Hi, we need a low driverless robot that goes under a cart, lifts it, drives it through a warehouse and sets it down. We'd sell about 300 a year to system integrators, who build it into their own installations. Their carts are fixed: 350 mm clear height underneath and 700 mm between the legs. A cart weighs up to 600 kg loaded, with its centre up to 900 mm above the floor once lifted, and up to 100 mm to one side. Its feet must come at least 30 mm off the floor. The robot has to drive at 1.5 m/s, and also move straight sideways into a row, because there's no room to turn there.

Keep it under 1,500 mm long and 250 kg, so the integrators' small hoists can handle it. Floors are dry, dusty concrete, and a 15 mm bump or dip under one wheel must not leave another wheel hanging. From full speed with a full load it must stop within 2 m, even if the drives lose power. It should run 6 hours on a 48 V battery and charge at our existing dock: two contacts, 154 mm between centres, 66 mm above the floor, 35 A. It works among people, so ISO 3691-4 applies and it must see a leg on every side. Someone must be able to push it away when it's dead. Cart legs will scuff the upper cover, and nobody wants to repaint it. The integrators' technicians do the repairs, so no cutting of wires to swap a unit.

Aim for a build cost below 20,000 euros. We have a normal machine-building shop: sheet metal, welding, sawing, turning, milling, grinding and assembly. Around us are suppliers for castings, forgings, gears, plastics, rubber, extrusions, coating, circuit boards and catalogue parts.

The designer's answer:

**What the carts and floor ask**

I take 200 kg for the robot, so 800 kg gross, or 7,850 N.

- Drive: at 0.5 m/s² and 2% rolling resistance, 800 × (0.5 + 0.2) = 560 N.
- Tipping: the offset load gives 600 × 9.81 × 0.1 = 589 Nm. A 0.09 g sideways stop, with the centre 0.7 m up, adds 494 Nm.
- Lift: payload and about 40 kg of deck make 6.3 kN.

**Moving sideways under a cart**

1. Two steered drive wheels stand on one diagonal and two casters on the other. Two fixed drive wheels would be cheaper, but the robot must then turn to change direction. This body sweeps a 1.43 m circle, and the cart's legs leave 0.7 m. Four steered drives would need eight servos instead of four, which costs more.

2. The wheel's gearbox sits inside a hollow stub axle. The steering axis is 130 mm from the side wall. With the gearbox outside the hub, the unit would reach 214 mm from that axis, or 151 mm toward the wall at 135° of steering, and hit it. Inside the hub it fits, with 2.5 mm left at the steering stop and full suspension swing.

3. Each 165 mm wheel needs 560 / 2 × 0.0825 = 23 Nm. A 500 W, 3,000 rpm servo gives 1.6 Nm; through 16:1 and about 90% efficiency that is 23 Nm. The wheel is held to 174 rpm, which is 1.5 m/s. Laden torque is limited to 35 Nm, below the gearbox's 44 Nm.

4. Steering on the spot scrubs the 50 mm tyre: 0.8 × 3,600 N × 12.5 mm = 36 Nm. A 25:1 servo gear and a 20:80 gear pair give 40 Nm. A sealed slewing bearing carries the fork. A slip ring keeps the cables from twisting. It plugs into the wheel's lead and comes off with three screws.

**Keeping four wheels down**

5. At each end a welded S355 rocker joins one drive wheel and one caster. A balance lever links both rockers, so the body can't roll, yet the wheels follow the floor. Springs lose here. If 600 kg may sag them by 10 mm, each has 147 N/mm; a 15 mm dip takes 147 × 15 / 4 = 550 N off a wheel that carries about 490 N empty. The rockers' ±2° gives 2 × 380 × sin 2° = 26.5 mm under one wheel.

6. The pivot is 170 mm from the drive wheel and 210 mm from the caster, so 55% of the load gives traction. In that 0.09 g sideways stop a drive wheel carries (542 + 3,924 × 0.21) / 0.38 = 3.6 kN and a caster, trailing 30 mm inward, (542 + 3,924 × 0.17) / 0.35 = 3.5 kN. The tyre is rated at 500 kg and the caster at 400 kg.

**Lifting 600 kg within 330 mm**

7. Four 20 × 5 mm ball screws stand round the battery. A scissor folded to 10° would need 6.3 / tan 10° = 36 kN sideways, and would take the battery's space. One 400 W braked servo turns all four screws, which costs less than four synchronised motors. At 8 kN and 15 mm/s it delivers 120 W.

8. Two steel-cord belts run one above the other. At the 12 kN limit they share 445 N, and each is rated at 975 N, so one can hold the load. Four posts in self-aligning bushes take side loads, and their housings form the end stops.

9. The stroke is 60 mm. From 330 mm the pads meet the cart at 350 mm and raise it 40 mm. NBR on the pads stops it sliding.

**Body and covers at 300 a year**

10. The frame is laser-cut S235, 4 mm in the walls and 6 mm in the floor, welded. Castings or moulded covers of this length would need large tools, against the cost aim. The upper shell is 1.5 mm brushed 304: a scuff can be brushed out. Trays, pads and fork plates are aluminium to save mass.

11. Wheels and trays fill the two end bays; battery and jacks fill the middle. That gives 1,350 mm of length.

**Seeing people, stopping and charging**

12. Two 270° safety scanners stand on opposite corners. They can't see along the flanks, so two 180° scanners look out through slits in the skirts. Stop buttons sit at both ends, set back inside the outline.

13. Spring brakes close when their supply opens, whatever the amplifiers do. They give 2 × 1.5 × 16 / 0.0825 = 582 N, or 0.73 m/s². A buffered release unit frees the wheels for pushing.

14. The battery holds 48 × 36 = 1,730 Wh. At an assumed average of 250 W that is 6.9 h. Copper plates match the dock, and an ideal diode and a contactor keep the plus plate dead outside it.

**Making**

- Frame, rockers, steel covers, trays: laser-cut, folded or rolled, welded where needed, then coated; the stainless shell and deck are only brushed and passivated. Pivot seats and lugs are reamed after welding, which would pull them out of line.
- Hubs, axles, jack and guide housings: turned; the axle's two bearing seats are cut in one chucking.
- Gears: turned and hobbed. Pins and posts: hard shafting, ground.
- Pad facings: cut on a steel-rule die. Diffusers: bent hot over a form.
- Bought: servos, gearboxes, bearings, ball screws, casters, tyres, slip rings, battery, scanners and electronics.

**Assembly and service**

1. Weld and coat the frame; fit guards, battery plate and balance lever.
2. Build each rocker on the bench with its wheel unit and caster. Raise it into its bay, pin it and bolt its link.
3. Fit side scanners, jacks, sensors, belts, lift motor and guides.
4. Fit corner scanners, panels and prewired trays; lay the harness through the grommets. Most leads end in plugs; those at the charging plates and the isolator are screwed on.
5. Fit skirts, side covers, shell and lift frame.
6. Lower the battery, screw the centre tray down on it, then fit deck and pads.

To change the battery, take off the deck, unplug tray and pack, and remove the tray's four screws. Tray and pack then lift out between the lift beams.

**Check against the brief**

- Payload 600 kg: wheel ratings met; rocker stress is estimated at 175 MPa and needs a load test, and the welds' fatigue life must be worked out first.
- Speed 1.5 m/s: met straight ahead. Laden curves at that speed need a 4.5 m radius.
- Sideways travel: met with the deck down. With it up, travel is held to 0.3 m/s, but braking only to 35 Nm per wheel; this stays open, and holds up release, until that is cut to 24 Nm and sideways stops are tested.
- Under the cart: met, 330 mm high (limit 350) and 630 mm wide (limit 700). Feet raised 40 mm, 30 needed: met.
- Length: met, 1,350 mm (limit 1,500).
- Mass: 200 kg planned; the pieces may add up to about 223 kg (limit 250). To be weighed.
- Floor: met, 26.5 mm against 15 mm. Dust: the drive-wheel, slewing and jack bearings are sealed; the open steering gears and plain bushes must be tested in it.
- Stop within 2 m: at 823 kg gross, 823 × 1.5² / (2 × 582) = 1.6 m of braking leaves under 0.3 s for detection and brake closing. Add up these delays before release. To be tested. The laden ramp of 0.5 m/s² would take 1.5² / (2 × 0.5) = 2.25 m, so powered stops must brake harder.
- Six hours: to be tested; a new battery does it if the average stays at 250 W. Below 87% of its capacity the battery misses it, so the computer must read the capacity over CAN and call for a new pack at that point (not in the model yet), which shortens the pack's useful life.
- Dock: positions met, 154 mm apart and 66 mm up. The diode takes 60 A; whether the pack takes 35 A must be confirmed. Pushing by hand: provided, to be tested.
- ISO 3691-4: to be assessed. The largest unseen circle is estimated at 53 mm, at the corners without a scanner; the standard's test leg is 70 mm. A carried cart's legs shade the scanners, so the laden fields must be worked out.
- Scuffs and service: met by brushed steel and leads that unplug or unscrew.
- Cost: not costed; open until the parts are priced against 20,000 euros.

With the load 100 mm aside, the first wheel lifts at 0.136 g sideways, only 1.5 times what the brakes and drag can cause. At 35 Nm the drives and drag would reach (2 × 35 / 0.0825 / 823 + 0.2) / 9.81 = 0.125 g. So with the deck up, the amplifiers must brake sideways with no more than the spring brakes' 24 Nm per wheel; the model lacks that limit so far. Sideways stops with this load must still be tested for tipping.

Weak spots still open: swinging both casters round under full load may briefly need about 33 Nm per wheel, above the rated 23 Nm and just under the laden 35 Nm; if it measures more, the casters must change. The guards clear the floor by only 23 mm, or about 6 mm with a wheel in a 15 mm dip.

design.py (build123d, millimetres) builds the pieces and their assembly, and ends with product, the parts list, where each made piece names the folder of its shop programs. Its other words: bodies: what moves as one, the first standing still; joins: how the copies of a body hold; joints: a tree, each at 0 in the pose drawn; stops: copies that meet at the end of a range; loops: pins that close a linkage; couples: gears, screws, belts and cables; rolls: how it runs on the floor; cables: drawn only; order: each copy with the way it comes from, and how far; show: about six seconds of the product at work; along: threaded on before the wire is fixed; carries: the load of its use; yearly: how many are made in a year; spec: the ratings, loads, sizes and flows of such a product; drives: what moves each axis; tools: tool points with their payload. Part 1 of 5:

FILE: design.py
"""Low flat-deck warehouse robot: two steered drive wheels and two casters on linked rockers, and a lifting deck.

x runs across, y along, z up. The service end lies at -y. Turned half round about z, the chassis is the same again.
"""

import math
from functools import cache

from build123d import *


# ---------------------------------------------------------------- shell, deck and lights
HALF_LENGTH, HALF_WIDTH, CORNER_R = 675, 315, 93
CORNER_X, CORNER_Y = HALF_WIDTH - CORNER_R, HALF_LENGTH - CORNER_R
SHELL_T, SHELL_BEND, SHELL_FOOT, TOP, RIM = 1.5, 2, 160, 325, 11
CREST_Y, SLOPE_DROP, SLOPE_BLEND = 566, 20, 1
SLOPE_ANGLE = math.degrees(math.atan2(SLOPE_DROP, HALF_LENGTH - CREST_Y))
SIDE_NOTCH_FOOT, SIDE_NOTCH_HEAD, SIDE_NOTCH_TOP = 320, 218, 211
END_NOTCH_FOOT, END_NOTCH_HEAD, END_NOTCH_TOP = 168, 156, 170
LIGHT_Z, LIGHT_H, LIGHT_END_Y, BRIDGE_ANGLE, BRIDGE_W = 271, 15, 537, 20, 4
DIFFUSER_T, DIFFUSER_Z, DIFFUSER_END_Y = 2, (240, 287), 525
STUD_XS, STUD_Z = (-190, 0, 190), 250
LED_T, LED_H, LED_GAP, LED_PLUG_X, LED_PLUG_Y = 3, 16, 2, 100, 655  # the strip is stuck on its carrier, and shines outward across the gap
LED_BACK, STUD_L = SHELL_T + DIFFUSER_T + LED_GAP + LED_T, 16
LIGHT_CARRIER_T, LIGHT_CARRIER_Z, APRON_HALF, APRON_Z = 1.5, (260, 282), 205, 242
BRACKET_T, BRACKET_Y, BRACKET_W, BRACKET_H, BRACKET_REACH = 3, 300, 50, 30, 27.5
SHELL_LEDGE = (400, 8)  # each nose rests on its end band
BRACKET_SCREWS = [(292, -15), (292, 15)]  # outside the lift rails, where a driver reaches them
RIB_SETBACK, RIB_T, RIB_H = 8, 2, 30
DECK_T, DECK_GAP, DECK_DEPTH = 2, 2, 67  # the folded edge covers the pinch gap
DECK_X, DECK_Y = HALF_WIDTH - RIM - DECK_GAP, CREST_Y - DECK_GAP
PAD_H, PAD_X, PAD_YS, PAD_NARROW, PAD_WIDE, PAD_KNEE = 5, 301, (130, 560), 70, 125, (425, 480)
FACING_T, FACING_HOLE = 2, 10  # anti-slip rubber on an aluminium back
PAD_T = PAD_H - FACING_T

# ---------------------------------------------------------------- black lower body
COVER_T, COVER_X = 2, 312
COVER_R = COVER_X - CORNER_X
SKIRT_Z, SKIRT_END_Y, SEAM = (26, 166), 573.5, 0.5
SLOT_TOP, BAND_TOP = 99, 178
RECESS_TIP, RECESS_HALF, RECESS_FOOT = 305, 205, 107
DOOR_HALF, DOOR_Z, DOOR_T, DOOR_R, DOOR_SCREW_ZS = 200, (109, 208), 6, 6, (116, 200)
WINDOW_HALF, WINDOW_Z, SLIT_HALF, SLIT_H = 122, (44, 87), 160, 5
HOOK_Y, HOOK_Z, HOOK_W, HOOK_H = 370, 122, 30, 46
SKIRT_SCREWS = [(s * y, z) for s in (-1, 1) for y, z in ((505, 143), (505, 47), (342, 143))]
LIDAR_SCREWS = [(-20, 97), (20, 97)]
GUARD_Z, GUARD_T, GUARD_ROUND, KICK_T, KICK_Y = 23, 12, 5, 8, 660
GUARD_SCREW_Y, GUARD_SCREW_XS, KICK_SCREW_XS = 577, (178, 288), (-130, 0, 130)
NICHE_HALF, NICHE_TOP, NICHE_R, PANEL_Y, PANEL_FOOT = 161, 159, 8, 606, 35.5
KICK_HALF = NICHE_HALF + 2
PANEL_SCREWS = [(s * 152, z) for s in (-1, 1) for z in (56, 146)]
BUTTON_HOLE, BUTTON_Z, BUTTON_PITCH, BEZEL_D = 22.3, 123, 38, 30  # holes to IEC 60947-5-1
STOP_X, KEY_X, RESET_X = 127, -123, 26
MODE_X, BRAKE_X = RESET_X - BUTTON_PITCH, RESET_X + BUTTON_PITCH
SOCKET_X, BAND_FITTING_Z = -197, 126
DISPLAY_ANGLE, DISPLAY_W, DISPLAY_H = 17, 24, 19
VIEW_X, VIEW_ANGLE, VIEW_Z, VIEW_R = 198, 26, (109, 142), 6  # the band's window on the scanner's face
PORT_ANGLE, PORT_Z, PORT_SIZE = -20, 134, (16, 10)
STATUS_XS, STATUS_Z, STATUS_D = (0, 7), 113, 4
CONTACT_X, CONTACT_Z = 77, 66
HOUSING_SIZE, COPPER_SIZE, COPPER_R, CONTACT_T, CONTACT_PLAY = (125, 60), (86, 34), 4, 10, 0.4
HOUSING_SCREWS = [(-54, -22), (54, 22)]
CARRIER_W, CARRIER_T, COPPER_SCREW_X, COPPER_THREAD = 292, 5, 22, 6
TERMINAL_D, TERMINAL_L = 10, 7  # a sleeve carries the current from plate to lug
CAMERA_Z, CAMERA_SCREW_X = 120, 22.5
SCANNER_X, SCANNER_Y, SCANNER_Z, SCANNER_R, SCANNER_H = 231, 615, 41, 51, 152
SCANNER_SCREWS = [(x, y) for x in (-30, 30) for y in (-20, 20)]
SCANNER_BRACKET_T, SCANNER_BRACKET_W, SCANNER_WALL_Z = 6, 84, 225

# ---------------------------------------------------------------- frame
FRAME_T, WALL_X, WALL_Z, WALL_FLANGE = 4, 304, (30, 245), 38
END_Y, END_FLANGE, BAY_Y, BAY_TOP, BAY_SHOULDER = 554, 36, 206, 278, 232
INNER_X, INNER_Y, END_FOOT = WALL_X - FRAME_T, END_Y - FRAME_T, GUARD_Z + GUARD_T
FLOOR_T = 6
FLOOR_TOP = WALL_Z[0] + FLOOR_T
HATCH_HALF, HATCH_Z, HATCH_R, LIDAR_HALF, LIDAR_OPENING = 170, (128, 188), 10, 150, (38, WINDOW_Z[1])
BELT_GUARD_X, POCKET_RIM, POCKET_DEPTH, POCKET_RISE, POCKET_SILL = 236, 7, 34, 30, 22
GROMMET_SIZE, GROMMET_R = (100, 44), 12
BAY_GROMMETS, END_GROMMETS = [(45, 245), (165, 245)], [(90, 210)]
LEDGE_W, LEDGE_HALF, LEDGE_END, LEDGE_SCREW_Y, LEDGE_SCREW_XS = 30, 230, 12, 20, (110, 210)

# ---------------------------------------------------------------- rockers
# At each end a rocker shares the load between a drive wheel (55%) and a caster. The balance lever ties the two rockers together:
# the body stands on all four wheels on an uneven floor, and cannot roll. Forces along the robot have no moment about the pivots.
# The track is as wide as the walls allow: the wheel motor at its steering stop and the swivelling caster just clear them.
DRIVE_X, CASTER_X, DRIVE_Y, PIVOT_Z, SWING, PIN_D = 170, 210, 380, 135, 2, 20
CASTER_D, CASTER_W, CASTER_GAP, CASTER_H, CASTER_TRAIL, CASTER_PLATE_T = 100, 25, 16, 140, 30, 5  # narrow twin wheels roll round the swivel with little scrub
CASTER_PLATE, CASTER_HOLES = (105, 135), [(x, y) for x in (-40, 40) for y in (-52.5, 52.5)]  # EN 12532 plate, 105 x 80
ROCKER_T, ROCKER_HALF, ROCKER_ZS, ROCKER_DIP, ROCKER_WINDOW = 8, 100, (127, 166), 28, (90, 46)
LUG_T, LUG_PLAY, LUG_R, KEEPER_T, KEEPER_DROP, REAMER_WAY = 10, 0.5, 25, 4, 26, 22
TUBE_D, TUBE_BORE, BUSH_D, BUSH_L, BUSH_FLANGE = 36, 22, 23, 20, (30, 1.5)
LUG_Y = INNER_Y - DRIVE_Y - LUG_T
TUBE_L, PIN_L = 2 * (LUG_Y - LUG_PLAY - BUSH_FLANGE[1]), END_Y - BAY_Y - FRAME_T
LEVER_T, LEVER_Z, LEVER_DEPTH, LEVER_WAY = 10, 214, (-26, 24), 186
LEVER_PIN_D, LEVER_HUB_D, LEVER_HUB_BORE, LEVER_BUSH_D, LEVER_BUSH_L, LEVER_BUSH_FLANGE = 16, 25, 17, 18, 12, (24, 1)
BEAM_X = WALL_X - WALL_FLANGE
LEVER_X, LEVER_PIN_L = (BEAM_X + FRAME_T + INNER_X) / 2, WALL_X - BEAM_X
LEVER_HUB_L = INNER_X - BEAM_X - FRAME_T - 2 * (LUG_PLAY + LEVER_BUSH_FLANGE[1])
BALL_D, BALL_W, EYE_D, EYE_W, ROD_MALE, ROD_FEMALE, ROD_THREAD, WASHER_T = 19, 14, 28, 10.5, 48, 43, 24, 2  # M10 rod ends to ISO 12240-4
LINK_Z, LINK_L, LINK_LOBE = 140, 72, 13  # the links' length sets the deck level
LINK_X, LINK_Y = LEVER_X - (LEVER_T + BALL_W) / 2, DRIVE_Y - ROCKER_HALF - ROCKER_T - WASHER_T - BALL_W / 2
BUFFER_Y, BUFFER_D, BUFFER_H, BUFFER_STUD = 214, 15, 8, 10

# ---------------------------------------------------------------- drive module, about its steering axis
WHEEL_D, WHEEL_W, RIM_D, TYRE_FLANGE_T, TYRE_PCD = 165, 50, 135, 3, 124
WHEEL_R = WHEEL_D / 2
WHEEL_RATIO, STEER_RANGE, STEER_STOP = 16, 135, 138
ARM_Z, ARM_T, ARM_RELIEF, SEAT_DEPTH = 211, 12, 88, 2
ARM_TOP = ARM_Z + ARM_T
ARM_SEAT, ARM_REACH, ARM_HALF = 68, 134, ROCKER_HALF + ROCKER_T
ARM_OUTLINE = [(-ARM_SEAT, -ARM_HALF, 4), (ARM_SEAT, -ARM_HALF, 4), (ARM_REACH, -36, 15), (ARM_REACH, 70, 15), (96, ARM_HALF, 15), (-ARM_SEAT, ARM_HALF, 4)]
ARM_FIXTURE = [(-48, -80), (-48, 80), (115, 45)]
MODULE, RING_TEETH, PINION_TEETH, BACKLASH = 2, 80, 20, 0.1
CENTRES = MODULE * (RING_TEETH + PINION_TEETH) / 2
RING_Z, RING_T, RING_BORE, RING_BOSS, DOG_R = 178, 18, 30, 79, 69
SLEW_BORE, SLEW_SPLIT, SLEW_D, SLEW_H, SLEW_INNER_PCD, SLEW_OUTER_PCD = 55, 84, 120, 15, 69, 105
SLEW_Z = ARM_Z + SEAT_DEPTH - SLEW_H
DOG_D, STOP_D, STOP_H, STOP_STUD = 13, 12, 13, 6
FORK_FACE, FORK_T, FORK_HALF, FORK_FOOT = 28, 15, 62, 57
FORK_SCREW_YS, FORK_DOWEL_YS = (-54, -31, 31, 54), (-42.5, 42.5)
FORK_MID, FORK_BACK, FORK_TOP = FORK_FACE + FORK_T / 2, FORK_FACE + FORK_T, RING_Z - WHEEL_R
AXLE_D, AXLE_END, AXLE_PCD, HUB_BORE, HUB_FLANGE, CAP_PCD, MOTOR_PCD = 70, -23, 96, 90, 112, 101, 100  # 6814 bearings
BEARING_W, BEARING_ZS, SEAL_D, SEAL_Z, SEAL_W, RETAINER_T, GEAR_FACE = 10, (AXLE_END, 0), 75, 11, 8, 3, -17
GEAR_D, GEAR_PILOT, GEAR_PCD, SHAFT_D, SHAFT_L, COLLAR_L = 60, 40, 52, 14, 35, 5  # 60 mm planetary flange
KEY_W, KEY_L, KEY_DEPTH, KEY_OVER = 5, 25, 3, 2.3  # DIN 6885 A
ENCODER_SHAFT, ENCODER_FLAT, ENCODER_PILOT, ENCODER_PILOT_L, ENCODER_SHAFT_L, ENCODER_PCD = 10, 4.5, 36, 10, 20, 48  # 58 mm clamping flange
ENCODER_ANGLE = 9 * 360 / RING_TEETH
PINION_Z, PINION_T = RING_Z + 1, RING_T
SLIP, RUN, LEAD_IN = 0.04, 0.08, 0.5  # the play comes off each pilot and shaft; 0.05 of RUN is left in a pressed bush
RING_PRESS, BUSH_PRESS, SEAL_PRESS = 0.02, 0.03, 0.3  # on the diameter
HUB_PRESS = 0.03  # N7 for the turning outer rings; the hub is steel, so the fit stays as it warms
ADAPTER, ADAPTER_T, CLAMP_HOLE = 86, 7, 6  # the gearbox's motor flange
MOTOR_FACE = FORK_BACK + 1 + ADAPTER_T
SLIP_RING_PILOT, SLIP_RING_PCD, ROTOR_D, ROTOR_FLATS, ROTOR_L, COUPLING_T, COUPLING_SQUEEZE = 40, 68, 20, 26, 20, 8, 0.8
ROTOR_HEAD, ROTOR_HEAD_L, NOSE_D, NOSE_FLAT, NOSE_L, NOSE_PLAY = 30, 14, 20, 8, 11, 0.2  # the keyed socket in the rotor's end, and its plug
PLUG_FLOAT, PLUG_OUTLET = 1, 24  # the plug floats in the ring gear's bore, and the duct clocks it
DUCT_W, DUCT_DEPTH, DUCT_END = 16, 8, 70  # the wheel's cables lie in it
MUDGUARD_D, MUDGUARD_T, MUDGUARD_SCREWS = 180, 1.5, [(x, y) for x in (-55, 55) for y in (-35, 35)]

# ---------------------------------------------------------------- lift
STROKE, LEAD, JACK_X, JACK_Y, JACK_PCD = 60, 5, 200, 160, 50
THRUST_BORE, THRUST_D, THRUST_W, LOCKNUT_HOLE = 15, 35, 15.9, 29  # 3202 bearing
PULLEY_Z, PULLEY_TRACK, PULLEY_FLANGE, PULLEY_SEAT, SCREW_TOP = 60, 16, 2, 17, 245  # two belts, each of which holds the load alone
PULLEY_W, TRACK_ZS = 2 * PULLEY_TRACK + 3 * PULLEY_FLANGE, (PULLEY_FLANGE, PULLEY_TRACK + 2 * PULLEY_FLANGE)
BELT_PITCH, BELT_W, BELT_T, BELT_CORD, JACK_TEETH, MOTOR_TEETH = 5, 15, 1.8, 0.57, 30, 36  # HTD 5M
NUT_Z, NUT_FLANGE, NUT_D, NUT_FLANGE_D, NUT_PCD, NUT_L = 130, 10, 36, 58, 47, 51  # DIN 69051 nut, 20 x 5
MOUNT_D, MOUNT_H, MOUNT_STUD, MOUNT_THREAD = 50, 20, 12, 10  # each nut floats under its beam
LIFT_MOTOR_X, IDLER_X, IDLER_Y, IDLER_D, IDLER_STUD = 195, 184, 62, 40, 12
MOTOR_PLATE_Z, MOTOR_PLATE_T, MOTOR_PLATE_SIZE, TENSION = 101, 8, (97, 112), 6
DRAW_YS, DRAW_THREAD = (-48, 48), 20  # two screws through the wall draw the belts tight
MOTOR_POSTS = [(x, y) for x in (-40, 31) for y in (-38, 38)]  # about the motor's axis
BOX, BOX_WALL, BOX_R, RAIL_X, RAIL_HALF, END_TUBE_Y, ACCESS_D = 40, 4, 6, 265, 555, 535, 15
LIFT_Z = TOP - DECK_T - BOX
CROSS_HALF = RAIL_X - BOX / 2
GUIDE_Y, GUIDE_D, GUIDE_L, GUIDE_FLANGE, GUIDE_FLANGE_T, GUIDE_PCD = 510, 36, 48, 62, 8, 50
GUIDE_HEAD, GUIDE_BUSH_D, GUIDE_BUSH_L = 42, 35, 16  # one self-aligning bush a post
DISC_D, DISC_T = 30, 6
POST_FLATS, POST_FLAT_L = 17, 8  # for a spanner, with the lift raised
CLIP_DROP, CLIP_GROOVE, CLIP_T, CLIP_GAP = 12, (19, 1.3), 1.2, 1  # DIN 471, 20 x 1.2: an unbolted post hangs on its bush by it
GUIDE_TAB = (231, 470)  # where the wall's flange widens
PAD_SCREWS = [(RAIL_X, 200), (RAIL_X, 360), (RAIL_X, END_TUBE_Y), (JACK_X, END_TUBE_Y)]
SWITCH_X, SWITCH_ZS, SWITCH_RIM = 238, (132, 218), 16  # each switches 2 mm before its stop

# ---------------------------------------------------------------- electrics
BATTERY_X, BATTERY_SIZE, BATTERY_PLAY, BATTERY_Z = -20, (290, 270, 162), 1, WALL_Z[0]
# The pack stands on its plate in the floor's opening, and the centre tray holds it down on four rubber buffers.
# With the deck off, tray and pack lift out between the lift beams; no cable but their own crosses them.
BATTERY_PLATE, BATTERY_PLATE_T, BATTERY_PLATE_SCREWS = (306, 344), 3, [(x, y) for x in (-110, 0, 110) for y in (-160, 160)]
HOLD_D, HOLD_H, HOLD_SQUEEZE, HOLD_STUD = 20, 15, 1, 10
HOLD_DOWNS = [(BATTERY_X + x, y) for x in (-132, 132) for y in (-110, 110)]
TRAY_T, TRAY_Z, TRAY_XS, TRAY_YS, SPLASH_H = 3, 178, (-5, 230), (-545, -215), 60
CENTRE_Z, CENTRE_SIZE, CENTRE_LIP = BATTERY_Z + BATTERY_SIZE[2] + HOLD_H - HOLD_SQUEEZE, (330, 266), 11
CENTRE_POSTS = [(BATTERY_X + x, y) for x in (-156, 156) for y in (-110, 110)]
BOARD_AT, BOARD_SIZE, BOARD_R, BOARD_T, BOARD_LIFT = (15, 0), (180, 100), 3, 1.6, 9
BOARD_HOLES = [(x, y) for x in (-85, 0, 85) for y in (-45, 45)]
ISOLATOR_X, ISOLATOR_Y, ISOLATOR_Z = -268, 80, 160
LIDAR_X, LIDAR_D, LIDAR_BACK, LIDAR_W, LIDAR_Z = 295, 36, 34, 80, (40, 68, 110)  # its head stands at the skin, and scans 168 degrees at the height of the skirt's slit
LIDAR_TIP, LIDAR_NOSE_W, LIDAR_NOSE_TOP = 26, 44, 84
LIDAR_FACE = INNER_X - LIDAR_X
EAR, EAR_T, PLUG_H = 12, 3, 8
# Bought units that stand on two screws: size of the body, and the keyed plugs on its top
UNITS = {
    "Amplifier": ((34, 116, 66), {name: (0, -48 + 16 * i) for i, name in enumerate(("supply", "motor", "feedback", "bus in", "bus out", "aux", "brake"))}),
    "Computer": ((105, 146, 51), {name: (-40 + 15 * i, 55) for i, name in enumerate(("supply", "bus", "lan", "battery", "gyro", "camera"))}),
    "Safety controller": ((66, 176, 56), {name: (-20 + 20 * (i % 3), -75 + 25 * (i // 3)) for i, name in enumerate(
        ("bus out", "steering 1", "key", "steering 2", "stop 2", "mode", "brake", "scanner 2", "reset", "contactor 1", "contactor 2", "stop 1", "supply", "lidar 2", "scanner 1", "bus in", "lidar 1",
         "brake relay", "deck 2", "deck 1"))}),
    "Brake relay": ((24, 90, 66), {name: (0, -36 + 18 * i) for i, name in enumerate(("lift", "supply", "coil", "wheel 1", "wheel 2"))}),
    "Brake release": ((30, 116, 56), {"supply": (0, -45), "selector": (0, -20), "wheel 1": (0, 20), "wheel 2": (0, 45)}),
    **dict.fromkeys(["Contactor", "Precharge contactor"], ((56, 56, 51), {"in": (-15, 0), "out": (15, 0), "coil": (0, 15)})),
    "Charge diode": ((40, 70, 31), {"in": (0, -25), "out": (0, 0), "wake": (0, 25)}),
    "Bus block": ((40, 146, 36), {name: (-10 + 20 * (i % 2), -60 + 20 * (i // 2)) for i, name in enumerate(
        ("to contactor", "to relay", "switched", "plate", "amp 5", "converter", "amp 4", "isolator", "amp 3", "minus", "amp 2", "amp 1"))}),
    "Main fuse": ((30, 86, 31), {"in": (0, 30), "out": (0, -30)}),
    "Converter": ((76, 156, 37), {"in": (0, -65), "wake": (20, -65), "key": (-20, -65), "out": (0, 65)}),
    "Router": ((100, 84, 27), {name: (-40 + 20 * (i % 5), -30 + 50 * (i // 5)) for i, name in enumerate(
        ("lidar 2", "socket 1", "scanner 1", "lan", "lidar 1", "antenna 1", "socket 2", "scanner 2", "supply", "antenna 2"))}),
    "Gyroscope": ((36, 36, 17), {"lead": (0, 0)}),
    "Braking resistor": ((40, 110, 21), {"lead": (0, -40)}),
}
FRONT_AMPS, REAR_AMPS = [(25, -315, 0), (65, -315, 0), (105, -315, 0)], [(25, -315, 0), (65, -315, 0)]  # x, y, turn
CONTROL_TRAY = {"Amplifier": REAR_AMPS, "Brake release": [(100, -315, 0)], "Computer": [(175, -325, 0)], "Safety controller": [(120, -460, -90)]}
POWER_TRAY = {"Amplifier": FRONT_AMPS, "Contactor": [(95, -465, 180), (155, -465, 0)], "Precharge contactor": [(35, -465, 0)], "Charge diode": [(210, -460, 0)],
              "Bus block": [(160, -325, 0)], "Main fuse": [(210, -315, 0)], "Brake relay": [(68, -405, 90)]}
CENTRE_TRAY = {"Converter": [(0, 92, 90)], "Router": [(-130, -30, 0)], "Gyroscope": [(60, -90, 0)]}
ON_FLOOR = {"Braking resistor": [(-200, -20, 0)]}
BOARD_PLUGS = {name: (x, y) for y, row in ((-35, ("tail light", "dock", "computer", "safety", "router", "bus in", "down", "load")),
                                           (35, ("supply", "head light", "speaker", "relay", "bus out", "up", "brakes")))
               for name, x in zip(row, (-70, -50, -30, -15, 15, 30, 50, 70))}

PITCH = {3: 0.5, 4: 0.7, 5: 0.8, 6: 1, 8: 1.25, 10: 1.5}
CLEAR = {3: 3.4, 4: 4.5, 5: 5.5, 6: 6.6, 8: 9, 10: 11}
CLINCH = {4: (5.4, 7.9, 2), 6: (8.7, 11, 4)}  # self-clinching nuts: hole, body and its height
COUNTERBORE = {5: (9.5, 5.5), 6: (11, 7), 8: (14, 9)}
ON_FACE, UNDER_FACE = (Align.CENTER, Align.CENTER, Align.MIN), (Align.CENTER, Align.CENTER, Align.MAX)


# ================================================================ features
def polar(radius, angle):
    return radius * math.cos(math.radians(angle)), radius * math.sin(math.radians(angle))


def bolt_circle(diameter, count, start=0):
    return [polar(diameter / 2, start + 360 * i / count) for i in range(count)]


def level(z):
    return Plane.XY.offset(z)


def underside(z):
    """The plane at that height seen from below; x stays, y turns round."""
    return Plane((0, 0, z), x_dir=(1, 0, 0), z_dir=(0, 0, -1))


def rod(d, z0, z1, at=(0, 0), mode=Mode.ADD):
    with Locations((*at, z0)):
        Cylinder(d / 2, z1 - z0, align=ON_FACE, mode=mode)


def block(xs, ys, zs, mode=Mode.ADD):
    with Locations([(sum(xs) / 2, sum(ys) / 2, sum(zs) / 2)]):
        Box(abs(xs[1] - xs[0]), abs(ys[1] - ys[0]), abs(zs[1] - zs[0]), mode=mode)


def holes(plane, spots, d, depth):
    """Holes that go in from a face, against its normal."""
    with Locations([plane.location * Pos(*spot) for spot in spots]):
        Cylinder(d / 2, depth, align=UNDER_FACE, mode=Mode.SUBTRACT)


def tapped(plane, spots, size, depth, run_out=3):
    """Blind threads, drilled some pitches deeper."""
    holes(plane, spots, size, depth)
    holes(plane, spots, size - PITCH[size], depth + run_out * PITCH[size])


def counterbored(plane, spots, size, depth):
    holes(plane, spots, CLEAR[size], depth)
    holes(plane, spots, *COUNTERBORE[size])


def bored(plane, spots, d, depth):
    """Seats with a lead-in chamfer."""
    holes(plane, spots, d, depth)
    with Locations([plane.location * Pos(*spot) for spot in spots]):
        Cone(d / 2, d / 2 + LEAD_IN, LEAD_IN, align=UNDER_FACE, mode=Mode.SUBTRACT)


def countersunk(plane, spots, size, depth):
    """For ISO 10642 heads."""
    holes(plane, spots, CLEAR[size], depth)
    with Locations([plane.location * Pos(*spot) for spot in spots]):
        Cone(size / 2, 1.12 * size, 0.62 * size, align=UNDER_FACE, mode=Mode.SUBTRACT)


def outline(plane, points, radius=0):
    """A polygon; a third number on a point is that corner's own radius."""
    with BuildSketch() as sketch:
        area = sum(a[0] * b[1] - a[1] * b[0] for a, b in zip(points, [*points[1:], points[0]]))
        Polygon(*[p[:2] for p in (points if area > 0 else points[::-1])], align=None)
        for p in points:
            if r := (p[2] if len(p) > 2 else radius):
                fillet(sketch.vertices().sort_by_distance((*p[:2], 0))[0], r)
    return plane * sketch.sketch


def windows(plane, spots, size, radius):
    with BuildSketch(plane) as sketch:
        with Locations(*spots):
            RectangleRounded(*size, radius)
    return sketch.sketch


def folded(plane, path, t, r):
    """Section of a folded sheet. path is its outer face, in steps that all turn left; r is the inner radius."""
    ways = [(Vector(*b) - Vector(*a)).normalized() for a, b in zip(path, path[1:])]
    lefts = [Vector(-w.Y, w.X) for w in ways]
    inner = [Vector(*p) + n * t for p, n in zip(path, [lefts[0], *((a + b) / (1 + a.dot(b)) for a, b in zip(lefts, lefts[1:])), lefts[-1]])]
    radii = lambda radius: [0, *[radius] * (len(path) - 2), 0]
    return outline(plane, [*((*p, q) for p, q in zip(path, radii(r + t))), *[(p.X, p.Y, q) for p, q in zip(inner, radii(r))][::-1]])


def wrap(z, inset, t, end_y):
    """Section of a band round the service end, inset from the shell's outside."""
    x, y = HALF_WIDTH - inset, HALF_LENGTH - inset
    return folded(level(z), [(-x, -end_y), (-x, -y), (x, -y), (x, -end_y)], t, CORNER_R - inset - t)


def chamfered(profile):
    """The corners (r, z) of a turned profile; a third number is a chamfer there."""
    points = []
    for before, p, after in zip([profile[-1], *profile], profile, [*profile[1:], profile[0]]):
        if len(p) == 2:
            points.append(p)
            continue
        for q in (before, after):
            k = p[2] / math.dist(p[:2], q[:2])
            points.append((p[0] + (q[0] - p[0]) * k, p[1] + (q[1] - p[1]) * k))
    return points


def turned(profile):
    return outline(Plane.XZ, chamfered(profile))


def ring(bore, d, z0, z1, edge=0):
    corner = (edge,) if edge else ()
    return turned([(bore / 2, z0), (d / 2, z0, *corner), (d / 2, z1, *corner), (bore / 2, z1)])


def tooth_gaps(teeth):
    """The gaps of a 20 degree involute gear, with a tooth on +x."""
    pitch_r, pressure = MODULE * teeth / 2, math.radians(20)
    base, root, beyond = pitch_r * math.cos(pressure), pitch_r - 1.25 * MODULE, pitch_r + 1.2 * MODULE
    involute = lambda a: math.tan(a) - a
    half = lambda r: math.degrees(math.pi / 2 / teeth + BACKLASH / 2 / pitch_r - involute(pressure) + involute(math.acos(min(base / r, 1))))
    start = max(base, root)
    radii = (start, (2 * start + beyond) / 3, beyond)
    with BuildSketch() as gap:
        with BuildLine():
            for side in (-1, 1):
                ThreePointArc(*[polar(r, side * half(r)) for r in radii])
                if start > root:
                    Line(polar(root, side * half(start)), polar(start, side * half(start)))
            for r in (root, beyond):
                Line(polar(r, -half(r)), polar(r, half(r)))
        make_face()
    return [Rot(0, 0, (i + 0.5) * 360 / teeth) * gap.sketch.face() for i in range(teeth)]


def keyway(shaft, z0, z1):
    block((0, shaft / 2 + KEY_OVER), (-KEY_W / 2, KEY_W / 2), (z0, z1), Mode.SUBTRACT)


def key_seat(shaft, z):
    with BuildSketch(Plane.YZ.offset(shaft / 2 - KEY_DEPTH)) as seat:
        with Locations((0, z)):
            SlotOverall(KEY_L, KEY_W, rotation=90)
    extrude(seat.sketch, KEY_W, mode=Mode.SUBTRACT)


def ears(name):
    reach = UNITS[name][0][1] / 2 + EAR / 2
    return [(0, -reach), (0, reach)]


def unit_screws(layout):
    """Where the screws of the units of a layout stand."""
    return [tuple((Pos(x, y) * Rot(0, 0, turn) * Pos(*ear)).position)[:2] for name, spots in layout.items() for x, y, turn in spots for ear in ears(name)]


GEAR_HOLES, AXLE_HOLES, CAP_HOLES, MOTOR_HOLES = bolt_circle(GEAR_PCD, 4, 45), bolt_circle(AXLE_PCD, 6), bolt_circle(CAP_PCD, 6, 30), bolt_circle(MOTOR_PCD, 4, 45)
SLEW_INNER_HOLES, SLEW_OUTER_HOLES = bolt_circle(SLEW_INNER_PCD, 6, 30), bolt_circle(SLEW_OUTER_PCD, 6, 30)
TYRE_HOLES, SLIP_RING_HOLES = bolt_circle(TYRE_PCD, 6), bolt_circle(SLIP_RING_PCD, 3, 30)
JACK_HOLES, NUT_HOLES, GUIDE_HOLES, ENCODER_HOLES = bolt_circle(JACK_PCD, 4, 45), bolt_circle(NUT_PCD, 4, 45), bolt_circle(GUIDE_PCD, 3, 60), bolt_circle(ENCODER_PCD, 3)
FORK_SCREWS, FORK_DOWELS = [(FORK_MID, y) for y in FORK_SCREW_YS], [(FORK_MID, y) for y in FORK_DOWEL_YS]
PINION_AT, ENCODER_AT, DOG_AT = (CENTRES, 0), polar(CENTRES, ENCODER_ANGLE), (-DOG_R, 0)
STOP_ANGLE = 180 - STEER_STOP - 2 * math.degrees(math.asin((DOG_D + STOP_D) / 4 / DOG_R))
STEER_STOPS = [polar(DOG_R, side * STOP_ANGLE) for side in (-1, 1)]
JACKS = [(-JACK_X, -JACK_Y), (JACK_X, -JACK_Y), (JACK_X, JACK_Y), (-JACK_X, JACK_Y)]
IDLERS = [(IDLER_X, -IDLER_Y), (IDLER_X, IDLER_Y)]
FLANGE_NUTS = [(x, -GUARD_SCREW_Y) for x in (*KICK_SCREW_XS, *GUARD_SCREW_XS, *(-x for x in GUARD_SCREW_XS))]
shifted = lambda spots, by: [(x + by[0], y + by[1]) for x, y in spots]
span = lambda ends: ends[1] - ends[0]
middle = lambda ends: sum(ends) / 2
whole = lambda side: [*side, *[(-p[0], *p[1:]) for p in side[::-1]]]
WALL_FACE, END_FACE, PANEL_FACE = Plane.YZ.offset(WALL_X), Plane.XZ.offset(END_Y), Plane.XZ.offset(PANEL_Y)
BAND_FACE = Plane.XZ.offset(CORNER_Y + COVER_R)
FLANGE_UNDER = WALL_Z[1] - FRAME_T
DRAW_SCREWS = [(y, MOTOR_PLATE_Z + MOTOR_PLATE_T / 2) for y in DRAW_YS]


def in_corner(side, angle, z):
    """A plane through the axis of a service-end corner, facing out at an angle from straight ahead."""
    x, y = polar(1, side * angle - 90)
    return Plane((side * CORNER_X, -CORNER_Y, z), x_dir=(-y, x, 0), z_dir=(x, y, 0))


# ================================================================ frame
@cache
def make_side_wall():
    with BuildPart() as wall:
        extrude(folded(Plane.XZ, [(WALL_X, WALL_Z[0]), (WALL_X, WALL_Z[1]), (GUIDE_TAB[0], WALL_Z[1])], FRAME_T, FRAME_T), INNER_Y, both=True)
        edge, tab = WALL_X - WALL_FLANGE, GUIDE_TAB[1]
        extrude(outline(level(WALL_Z[1]), [(0, -tab), (edge, -tab, 8), (edge, tab, 8), (0, tab)]), -FRAME_T, mode=Mode.SUBTRACT)
        for openings in (windows(WALL_FACE, [(0, middle(HATCH_Z))], (2 * HATCH_HALF, span(HATCH_Z)), HATCH_R),
                         windows(WALL_FACE, [(0, middle(LIDAR_OPENING))], (2 * LIDAR_HALF, span(LIDAR_OPENING)), 4),
                         windows(WALL_FACE, [(-HOOK_Y, HOOK_Z), (HOOK_Y, HOOK_Z)], (HOOK_W, HOOK_H), 10)):
            extrude(openings, -FRAME_T, mode=Mode.SUBTRACT)
        holes(WALL_FACE, SKIRT_SCREWS, 7.1, FRAME_T)  # clinch standoffs
        holes(WALL_FACE, [*LIDAR_SCREWS, *DRAW_SCREWS], CLEAR[4], FRAME_T)
        holes(WALL_FACE, [(0, LEVER_Z)], LEVER_PIN_D, FRAME_T)
        holes(WALL_FACE, [(0, z) for z in DOOR_SCREW_ZS], 4, FRAME_T)
        flange = level(WALL_Z[1])
        for side in (-1, 1):
            holes(flange, shifted(BRACKET_SCREWS, (0, side * BRACKET_Y)), 4, FRAME_T)
            holes(flange, [(RAIL_X, side * GUIDE_Y)], GUIDE_D + 0.5, FRAME_T)
            holes(flange, shifted(GUIDE_HOLES, (RAIL_X, side * GUIDE_Y)), 4, FRAME_T)
    return wall.part


@cache
def make_end_bulkhead():
    with BuildPart() as bulkhead:
        extrude(folded(Plane.YZ, [(-END_Y - END_FLANGE, END_FOOT), (-INNER_Y, END_FOOT), (-INNER_Y, WALL_Z[1])], FRAME_T, FRAME_T), WALL_X, both=True)
        extrude(windows(END_FACE, END_GROMMETS, GROMMET_SIZE, GROMMET_R), -FRAME_T, mode=Mode.SUBTRACT)
        way_in = windows(END_FACE, [(LEVER_X, (LEVER_WAY + FLANGE_UNDER) / 2)], (2 * (INNER_X - LEVER_X), FLANGE_UNDER - LEVER_WAY), 4)  # for the balance lever
        extrude(way_in, -FRAME_T, mode=Mode.SUBTRACT)
        holes(END_FACE, [(0, PIVOT_Z)], REAMER_WAY, FRAME_T)
        holes(END_FACE, [(0, PIVOT_Z - KEEPER_DROP)], CLEAR[6], FRAME_T)
        holes(END_FACE, PANEL_SCREWS, 4, FRAME_T)
        holes(END_FACE, [(SCANNER_X + x, SCANNER_WALL_Z) for x, y in SCANNER_SCREWS[::2]], 4, FRAME_T)
        holes(level(END_FOOT + FRAME_T), FLANGE_NUTS, CLINCH[6][0], FRAME_T)
    return bulkhead.part


@cache
def make_bay_bulkhead():
    """The balance lever passes its notched corner."""
    face, notch = Plane.XZ.offset(BAY_Y), BEAM_X + FRAME_T
    half = [(INNER_X, WALL_Z[0]), (INNER_X, LEVER_WAY), (notch, LEVER_WAY, 4), (notch, FLANGE_UNDER), (BAY_SHOULDER + 20, FLANGE_UNDER, 4), (BAY_SHOULDER, BAY_TOP, 8)]
    with BuildPart() as bulkhead:
        extrude(outline(face, whole(half)), FRAME_T)
        extrude(windows(face, BAY_GROMMETS, GROMMET_SIZE, GROMMET_R), FRAME_T, mode=Mode.SUBTRACT)
        holes(face.offset(FRAME_T), [(0, PIVOT_Z)], REAMER_WAY, FRAME_T)
    return bulkhead.part


@cache
def make_floor():
    top = level(FLOOR_TOP)
    with BuildPart() as floor:
        block((-INNER_X, INNER_X), (-BAY_Y, BAY_Y), (WALL_Z[0], FLOOR_TOP))
        extrude(windows(top, [(BATTERY_X, 0)], [v + 2 * BATTERY_PLAY for v in BATTERY_SIZE[:2]], 3), -FLOOR_T, mode=Mode.SUBTRACT)
        holes(top, JACKS, LOCKNUT_HOLE, FLOOR_T)
        holes(top, [spot for jack in JACKS for spot in shifted(JACK_HOLES, jack)], CLEAR[6], FLOOR_T)
        holes(top, IDLERS, 10, FLOOR_T)
        holes(top, [*shifted(MOTOR_POSTS, (LIFT_MOTOR_X, 0)), *CENTRE_POSTS, *shifted(BATTERY_PLATE_SCREWS, (BATTERY_X, 0))], 6, FLOOR_T)
        holes(top, unit_screws(ON_FLOOR), 4, FLOOR_T)
    return floor.part


@cache
def make_tray_ledge():
    """Stiffens a bulkhead above the rocker's pivot, and carries a tray."""
    end = INNER_X - SEAM
    with BuildPart() as ledge:
        extrude(outline(Plane.XY, whole([(end, 0), (end, LEDGE_END), (LEDGE_HALF + LEDGE_W - LEDGE_END, LEDGE_END, 8), (LEDGE_HALF, LEDGE_W, 8)])), -FRAME_T)
        holes(Plane.XY, [(side * x, LEDGE_SCREW_Y) for side in (-1, 1) for x in LEDGE_SCREW_XS], 5, FRAME_T)
    return ledge.part


@cache
def make_lever_beam():
    """With the wall and its flange it makes a channel round the balance lever."""
    face = Plane.YZ.offset(BEAM_X + FRAME_T)
    with BuildPart() as beam:
        extrude(outline(face, whole([(BAY_Y, FLANGE_UNDER), (BAY_Y, LEVER_Z - 14), (40, LEVER_Z - KEEPER_DROP - 10, 40)])), -FRAME_T)
        holes(face, [(0, LEVER_Z)], LEVER_PIN_D, FRAME_T)
        holes(face, [(0, LEVER_Z - KEEPER_DROP)], 6, FRAME_T)
    return beam.part


@cache
def make_pivot_lug():
    """About the pin; it lies flat on a bulkhead."""
    low = -KEEPER_DROP - 14
    with BuildPart() as lug:
        extrude(outline(Plane.XY, whole([(LUG_R, low), (LUG_R, LUG_R)]), 10), LUG_T)
        bored(level(LUG_T), [(0, 0)], PIN_D, LUG_T)
        holes(level(LUG_T), [(0, -KEEPER_DROP)], 6, LUG_T)
    return lug.part


@cache
def make_cheek():
    foot, front = END_FOOT + FRAME_T, -CORNER_Y - COVER_R + COVER_T
    with BuildPart() as cheek:
        extrude(outline(Plane.YZ, [(-END_Y, foot + 5), (-END_Y, NICHE_TOP + 10), (front, NICHE_TOP + 10), (front, SLOT_TOP), (-PANEL_Y, SLOT_TOP, 4), (-PANEL_Y, foot), (-END_Y - 5, foot)]), FRAME_T / 2, both=True)
    return cheek.part


@cache
def make_corner_shelf():
    x, y = COVER_X - COVER_T, CORNER_Y + COVER_R - COVER_T
    with BuildPart() as shelf:
        extrude(outline(Plane.XY, [(NICHE_HALF + FRAME_T, -END_Y), (NICHE_HALF + FRAME_T, -y), (x, -y, COVER_R - COVER_T), (x, -END_Y)]), COVER_T / 2, both=True)
        holes(level(COVER_T), [(SCANNER_X, -SCANNER_Y)], 2 * SCANNER_R - 2, 2 * COVER_T)
    return shelf.part


@cache
def make_end_band():
    with BuildPart() as band:
        extrude(wrap(SLOT_TOP, HALF_WIDTH - COVER_X, COVER_T, SKIRT_END_Y + SEAM), BAND_TOP - SLOT_TOP)
        niche = [(-NICHE_HALF, 0), (NICHE_HALF, 0), (NICHE_HALF, NICHE_TOP, NICHE_R), (-NICHE_HALF, NICHE_TOP, NICHE_R)]
        extrude(outline(BAND_FACE, niche), -COVER_T, mode=Mode.SUBTRACT)
        holes(BAND_FACE, [(SOCKET_X, BAND_FITTING_Z)], BUTTON_HOLE, COVER_T)
        low, high = VIEW_Z
        extrude(outline(BAND_FACE, [(VIEW_X, low, VIEW_R), (CORNER_X, low), (CORNER_X, high), (VIEW_X, high, VIEW_R)]), -COVER_T, mode=Mode.SUBTRACT)
        sector = shifted([(0, 0), polar(2 * COVER_R, -90), polar(2 * COVER_R, VIEW_ANGLE - 90)], (CORNER_X, -CORNER_Y))
        extrude(outline(level(low), sector), high - low, mode=Mode.SUBTRACT)
        view_end = [(-1, low), (VIEW_R + 1, low, VIEW_R), (VIEW_R + 1, high, VIEW_R), (-1, high)]
        extrude(outline(in_corner(1, VIEW_ANGLE, 0).offset(COVER_R), view_end), -2 * COVER_T, mode=Mode.SUBTRACT)
    return band.part


def switch_plate(zs):
    low, high, tip = zs[0] - SWITCH_RIM, zs[-1] + SWITCH_RIM, SWITCH_RIM - JACK_Y
    extrude(outline(Plane.YZ, [(-BAY_Y, low), (tip, low, 8), (tip, high, 8), (-BAY_Y, high)]), FRAME_T)
    holes(Plane.YZ.offset(FRAME_T), [(-JACK_Y, z) for z in zs], 12, FRAME_T)  # M12 x 1


@cache
def make_switch_bracket():
    with BuildPart() as bracket:
        switch_plate(SWITCH_ZS)
    return bracket.part


@cache
def make_deck_sensor_bracket():
    with BuildPart() as bracket:
        switch_plate(SWITCH_ZS[:1])
    return bracket.part


@cache
def make_isolator_bracket():
    low, high = ISOLATOR_Z - 30, FLANGE_UNDER
    with BuildPart() as bracket:
        extrude(outline(Plane.YZ, [(-35, low, 8), (35, low, 8), (35, high), (-35, high)]), -FRAME_T)
        holes(Plane.YZ, [(0, ISOLATOR_Z)], BUTTON_HOLE, FRAME_T)
    return bracket.part


@cache
def make_belt_guard():
    """Closes the pocket behind the side scanner's window."""
    top = WINDOW_Z[1] + 1 + COVER_T
    with BuildPart() as guard:
        extrude(folded(Plane.XZ, [(INNER_X, top), (BELT_GUARD_X, top), (BELT_GUARD_X, FLOOR_TOP)], COVER_T, COVER_T), BAY_Y - SEAM, both=True)
        extrude(windows(level(top), [(LIDAR_X, 0)], (2 * (LIDAR_BACK + LIDAR_D / 2 - LIDAR_FACE + 2), LIDAR_W + 3), 2), -COVER_T, mode=Mode.SUBTRACT)
    return guard.part


def pan(half_x, half_y, depth, t):
    """An open box on z = 0, with four folded sides and relieved corners."""
    relief = 2 * t + 0.5
    extrude(folded(Plane.XZ, [(-half_x, depth), (-half_x, 0), (half_x, 0), (half_x, depth)], t, t), half_y - relief, both=True)
    extrude(folded(Plane.YZ, [(-half_y, depth), (-half_y, 0), (half_y, 0), (half_y, depth)], t, t), half_x - relief, both=True)


@cache
def make_hook_pocket():
    """Takes the bowl and tip of a lifting hook, and keeps fingers from the wheel. Its sill slopes up, clear of the caster."""
    t, half, low = COVER_T, HOOK_W / 2 + POCKET_RIM, -HOOK_H / 2 - POCKET_RIM
    sill, high, relief = low + POCKET_SILL, POCKET_RISE - low, 2 * t + 0.5
    with BuildPart() as pocket:
        extrude(folded(Plane.YZ, [(low, POCKET_DEPTH - 1.5), (sill, 0), (high, 0), (high, POCKET_DEPTH)], t, t), half - relief, both=True)
        sides = [(-half, POCKET_DEPTH), (-half, 0), (half, 0), (half, POCKET_DEPTH)]
        extrude(folded(Plane.XZ.offset(relief - high), sides, t, t), high - sill - 2 * relief)
        for x in (-half, half - t):
            extrude(outline(Plane.YZ.offset(x), [(sill + relief, 2 * relief), (sill + relief, POCKET_DEPTH), (low + relief, POCKET_DEPTH)]), t)
    return pocket.part


@cache
def make_battery_plate():
    with BuildPart() as plate:
        extrude(windows(Plane.XY, [(0, 0)], BATTERY_PLATE, 10), -BATTERY_PLATE_T)
        holes(Plane.XY, BATTERY_PLATE_SCREWS, CLEAR[6], BATTERY_PLATE_T)
    return plate.part


# ================================================================ lower covers
GUARD_OUTLINE = [(NICHE_HALF + 3, -END_Y - 2), (NICHE_HALF + 3, -CORNER_Y - COVER_R, 14), (COVER_X, -CORNER_Y - COVER_R, COVER_R), (COVER_X, -END_Y - 2)]


@cache
def make_corner_guard():
    """Countersunk on both faces, so that one piece serves all four corners."""
    with BuildPart() as guard:
        extrude(outline(Plane.XY, GUARD_OUTLINE), GUARD_T / 2, both=True)
        flat = guard.edges().filter_by(lambda e: e.bounding_box().size.Z < 0.1)
        fillet([e for e in flat if e.bounding_box().size.Y > 0.1 or e.center().Y < -END_Y - 10], GUARD_ROUND)
        countersunk(level(GUARD_T / 2), [(x, -GUARD_SCREW_Y) for x in GUARD_SCREW_XS], 6, GUARD_T)
        countersunk(underside(-GUARD_T / 2), [(x, GUARD_SCREW_Y) for x in GUARD_SCREW_XS], 6, GUARD_T)
    return guard.part


@cache
def make_kick_plate():
    """Its front edge carries on the round of the corner guards."""
    with BuildPart() as plate:
        block((-KICK_HALF, KICK_HALF), (-KICK_Y, -END_Y - 2), (END_FOOT - KICK_T, END_FOOT))
        fillet(plate.edges().group_by(Axis.Z)[-1].sort_by(Axis.Y)[0], GUARD_ROUND)
        countersunk(underside(END_FOOT - KICK_T), [(x, GUARD_SCREW_Y) for x in KICK_SCREW_XS], 6, KICK_T)
    return plate.part


@cache
def make_skirt():
    face = Plane.YZ.offset(COVER_X)
    half = [(END_Y, SKIRT_Z[0], 2), (END_Y, SLOT_TOP, 2), (SKIRT_END_Y, SLOT_TOP), (SKIRT_END_Y, SKIRT_Z[1]), (RECESS_TIP, SKIRT_Z[1]), (RECESS_TIP, SHELL_FOOT), (RECESS_HALF, RECESS_FOOT, 10)]
    window = [(SLIT_HALF, WINDOW_Z[0]), (SLIT_HALF, WINDOW_Z[0] + SLIT_H), (WINDOW_HALF, WINDOW_Z[0] + SLIT_H, 2), (WINDOW_HALF, WINDOW_Z[1], 4)]
    with BuildPart() as skirt:
        extrude(outline(face, whole(half)), -COVER_T)
        extrude(outline(face, whole(window)), -COVER_T, mode=Mode.SUBTRACT)
        extrude(windows(face, [(-HOOK_Y, HOOK_Z), (HOOK_Y, HOOK_Z)], (HOOK_W, HOOK_H), 10), -COVER_T, mode=Mode.SUBTRACT)
        holes(face, SKIRT_SCREWS, CLEAR[5], COVER_T)
        holes(face, LIDAR_SCREWS, 9, COVER_T)
    return skirt.part


@cache
def make_side_cover():
    with BuildPart() as cover:
        extrude(windows(WALL_FACE, [(0, middle(DOOR_Z))], (2 * DOOR_HALF, span(DOOR_Z)), DOOR_R), DOOR_T)
        holes(WALL_FACE.offset(DOOR_T), [(0, z) for z in DOOR_SCREW_ZS], CLEAR[4], DOOR_T)
    return cover.part


def panel_blank():
    roof, front = NICHE_TOP + COVER_T, -CORNER_Y - COVER_R + COVER_T + 1
    extrude(folded(Plane.YZ, [(COVER_T - PANEL_Y, PANEL_FOOT), (COVER_T - PANEL_Y, roof), (front, roof)], COVER_T, COVER_T), NICHE_HALF - SEAM, both=True)
    holes(PANEL_FACE, PANEL_SCREWS, CLEAR[4], COVER_T)
    holes(PANEL_FACE, [(STOP_X, BUTTON_Z)], BUTTON_HOLE, COVER_T)


CONTACT_SCREWS = [spot for side in (-1, 1) for spot in shifted(HOUSING_SCREWS, (side * CONTACT_X, 0))]
COPPER_SCREWS = [(side * CONTACT_X + x, 0) for side in (-1, 1) for x in (-COPPER_SCREW_X, COPPER_SCREW_X)]
LUGGED, PLAIN = COPPER_SCREWS[::3], COPPER_SCREWS[1:3]

@cache
def make_service_panel():
    with BuildPart() as panel:
        panel_blank()
        holes(PANEL_FACE, [(x, BUTTON_Z) for x in (KEY_X, MODE_X, RESET_X, BRAKE_X)], BUTTON_HOLE, COVER_T)
        extrude(windows(PANEL_FACE, [(side * CONTACT_X, CONTACT_Z + 7) for side in (-1, 1)], (COPPER_SIZE[0] - 12, 42), COPPER_R), -COVER_T, mode=Mode.SUBTRACT)
        holes(PANEL_FACE, shifted(CONTACT_SCREWS, (0, CONTACT_Z)), CLINCH[4][0], COVER_T)
        holes(PANEL_FACE, [(0, CONTACT_Z)], 12.5, COVER_T)
    return panel.part


@cache
def make_front_panel():
    with BuildPart() as panel:
        panel_blank()
        holes(PANEL_FACE, [(KEY_X, BUTTON_Z)], BUTTON_HOLE, COVER_T)
        holes(PANEL_FACE, [(-CAMERA_SCREW_X, CAMERA_Z), (CAMERA_SCREW_X, CAMERA_Z)], CLEAR[3], COVER_T)
        holes(PANEL_FACE, [(0, CAMERA_Z)], 14, COVER_T)
    return panel.part


@cache
def make_contact_carrier():
    top = level(CARRIER_T)
    with BuildPart() as carrier:
        extrude(windows(Plane.XY, [(0, 0)], (CARRIER_W, HOUSING_SIZE[1]), 3), CARRIER_T)
        holes(top, CONTACT_SCREWS, CLEAR[4], CARRIER_T)
        holes(top, PLAIN, CLEAR[5], CARRIER_T)
        holes(top, LUGGED, TERMINAL_D + 0.5, CARRIER_T)
        holes(top, [(0, 0)], 12.5, CARRIER_T)
    return carrier.part


@cache
def make_contact_housing():
    with BuildPart() as housing:
        extrude(windows(Plane.XY, [(0, 0)], HOUSING_SIZE, COPPER_R), CONTACT_T)
        extrude(windows(Plane.XY, [(0, 0)], [v + CONTACT_PLAY for v in COPPER_SIZE], COPPER_R + CONTACT_PLAY / 2), CONTACT_T, mode=Mode.SUBTRACT)
        holes(level(CONTACT_T), HOUSING_SCREWS, CLEAR[4], CONTACT_T)
    return housing.part


COPPER_ROUND = 3


@cache
def make_charging_plate():
    with BuildPart() as plate:
        extrude(windows(Plane.XY, [(0, 0)], COPPER_SIZE, COPPER_R), CONTACT_T)
        fillet(plate.faces().sort_by(Axis.Z)[-1].edges(), COPPER_ROUND)
        tapped(underside(0), [(-COPPER_SCREW_X, 0), (COPPER_SCREW_X, 0)], 5, COPPER_THREAD, 2)
    return plate.part


@cache
def make_scanner_bracket():
    """About the scanner's axis, on its upturned foot. The slots level the scan plane."""
    back, rise = SCANNER_Y - END_Y, SCANNER_WALL_Z - SCANNER_Z - SCANNER_H
    with BuildPart() as bracket:
        extrude(folded(Plane.YZ, [(-32, 0), (back, 0), (back, rise + 14)], SCANNER_BRACKET_T, SCANNER_BRACKET_T + 1), SCANNER_BRACKET_W / 2, both=True)
        holes(level(SCANNER_BRACKET_T), SCANNER_SCREWS, CLEAR[5], SCANNER_BRACKET_T)
        with BuildSketch(Plane.XZ.offset(-back)):
            with Locations(*[(x, rise) for x, y in SCANNER_SCREWS[::2]]):
                SlotCenterToCenter(4, CLEAR[4], rotation=90)
        extrude(amount=SCANNER_BRACKET_T, mode=Mode.SUBTRACT)
    return bracket.part


# ================================================================ shell and deck
SLOPE = Plane((0, -CREST_Y, TOP), x_dir=(1, 0, 0), z_dir=(0, *polar(1, 90 + SLOPE_ANGLE)))


@cache
def make_shell_end():
    with BuildPart() as shell:
        extrude(wrap(SHELL_FOOT, 0, SHELL_T, CREST_Y), TOP - SHELL_FOOT)
        split(bisect_by=SLOPE.offset(-SHELL_T), keep=Keep.BOTTOM)
        notch = [(END_NOTCH_FOOT, SHELL_FOOT), (END_NOTCH_HEAD, END_NOTCH_TOP, 10), (-END_NOTCH_HEAD, END_NOTCH_TOP, 10), (-END_NOTCH_FOOT, SHELL_FOOT)]
        extrude(outline(Plane.XZ.offset(HALF_LENGTH), notch), -SHELL_T, mode=Mode.SUBTRACT)
        with BuildSketch(level(LIGHT_Z)):  # the light slot, less a bridge in each corner
            Rectangle(2 * HALF_WIDTH + 10, 2 * HALF_LENGTH + 10)
            for side in (-1, 1):
                with Locations(Pos(side * CORNER_X, -CORNER_Y) * Rot(0, 0, side * (90 - BRIDGE_ANGLE)) * Pos(0, -CORNER_R)):
                    Rectangle(BRIDGE_W, 8, mode=Mode.SUBTRACT)
        extrude(amount=LIGHT_H / 2, both=True, mode=Mode.SUBTRACT)
    return shell.part


@cache
def make_shell_side():
    face = Plane.YZ.offset(HALF_WIDTH)
    with BuildPart() as shell:
        extrude(folded(Plane.XZ, [(HALF_WIDTH, SHELL_FOOT), (HALF_WIDTH, TOP), (HALF_WIDTH - RIM, TOP)], SHELL_T, SHELL_BEND), CREST_Y, both=True)
        notch = [(SIDE_NOTCH_FOOT, SHELL_FOOT), (SIDE_NOTCH_HEAD, SIDE_NOTCH_TOP, 20), (-SIDE_NOTCH_HEAD, SIDE_NOTCH_TOP, 20), (-SIDE_NOTCH_FOOT, SHELL_FOOT)]
        extrude(outline(face, notch), -SHELL_T, mode=Mode.SUBTRACT)
        extrude(windows(face, [(-CREST_Y, LIGHT_Z), (CREST_Y, LIGHT_Z)], (2 * (CREST_Y - LIGHT_END_Y), LIGHT_H), 3), -SHELL_T, mode=Mode.SUBTRACT)
    return shell.part


SLOPE_OUTLINE = whole([(HALF_WIDTH, -0.3), (HALF_WIDTH, -math.hypot(HALF_LENGTH - CREST_Y, SLOPE_DROP), CORNER_R)])


@cache
def make_shell_slope():
    """From the crest, which lies on the x axis."""
    with BuildPart() as slope:
        extrude(outline(Plane.XY, SLOPE_OUTLINE), -SHELL_T)
        fillet(slope.edges().group_by(Axis.Z)[-1].sort_by(Axis.Y)[:-1], SLOPE_BLEND)
    return slope.part


@cache
def make_slope_rib():
    """Stiffens the slope's free edge beside the deck."""
    x = HALF_WIDTH - SHELL_T - SEAM
    with BuildPart() as rib:
        extrude(outline(Plane.XZ, [(-x, -RIB_H, 4), (x, -RIB_H, 4), (x, 0), (-x, 0)]), RIB_T)
    return rib.part


@cache
def make_shell_bracket():
    x, z = HALF_WIDTH - SHELL_T, WALL_Z[1]
    with BuildPart() as bracket:
        extrude(folded(Plane.XZ, [(x - BRACKET_REACH, z), (x, z), (x, z + BRACKET_H)], BRACKET_T, BRACKET_T), BRACKET_W / 2, both=True)
        holes(level(z + BRACKET_T), BRACKET_SCREWS, CLEAR[5], BRACKET_T)
    return bracket.part


@cache
def make_shell_ledge():
    with BuildPart() as ledge:
        Box(*SHELL_LEDGE, BRACKET_T, align=(Align.CENTER, Align.MIN, Align.MIN))
    return ledge.part


@cache
def make_diffuser():
    with BuildPart() as diffuser:
        extrude(wrap(DIFFUSER_Z[0], SHELL_T, DIFFUSER_T, DIFFUSER_END_Y), span(DIFFUSER_Z))
        holes(Plane.XZ.offset(HALF_LENGTH - SHELL_T), [(x, STUD_Z) for x in STUD_XS], 5.5, DIFFUSER_T)
    return diffuser.part
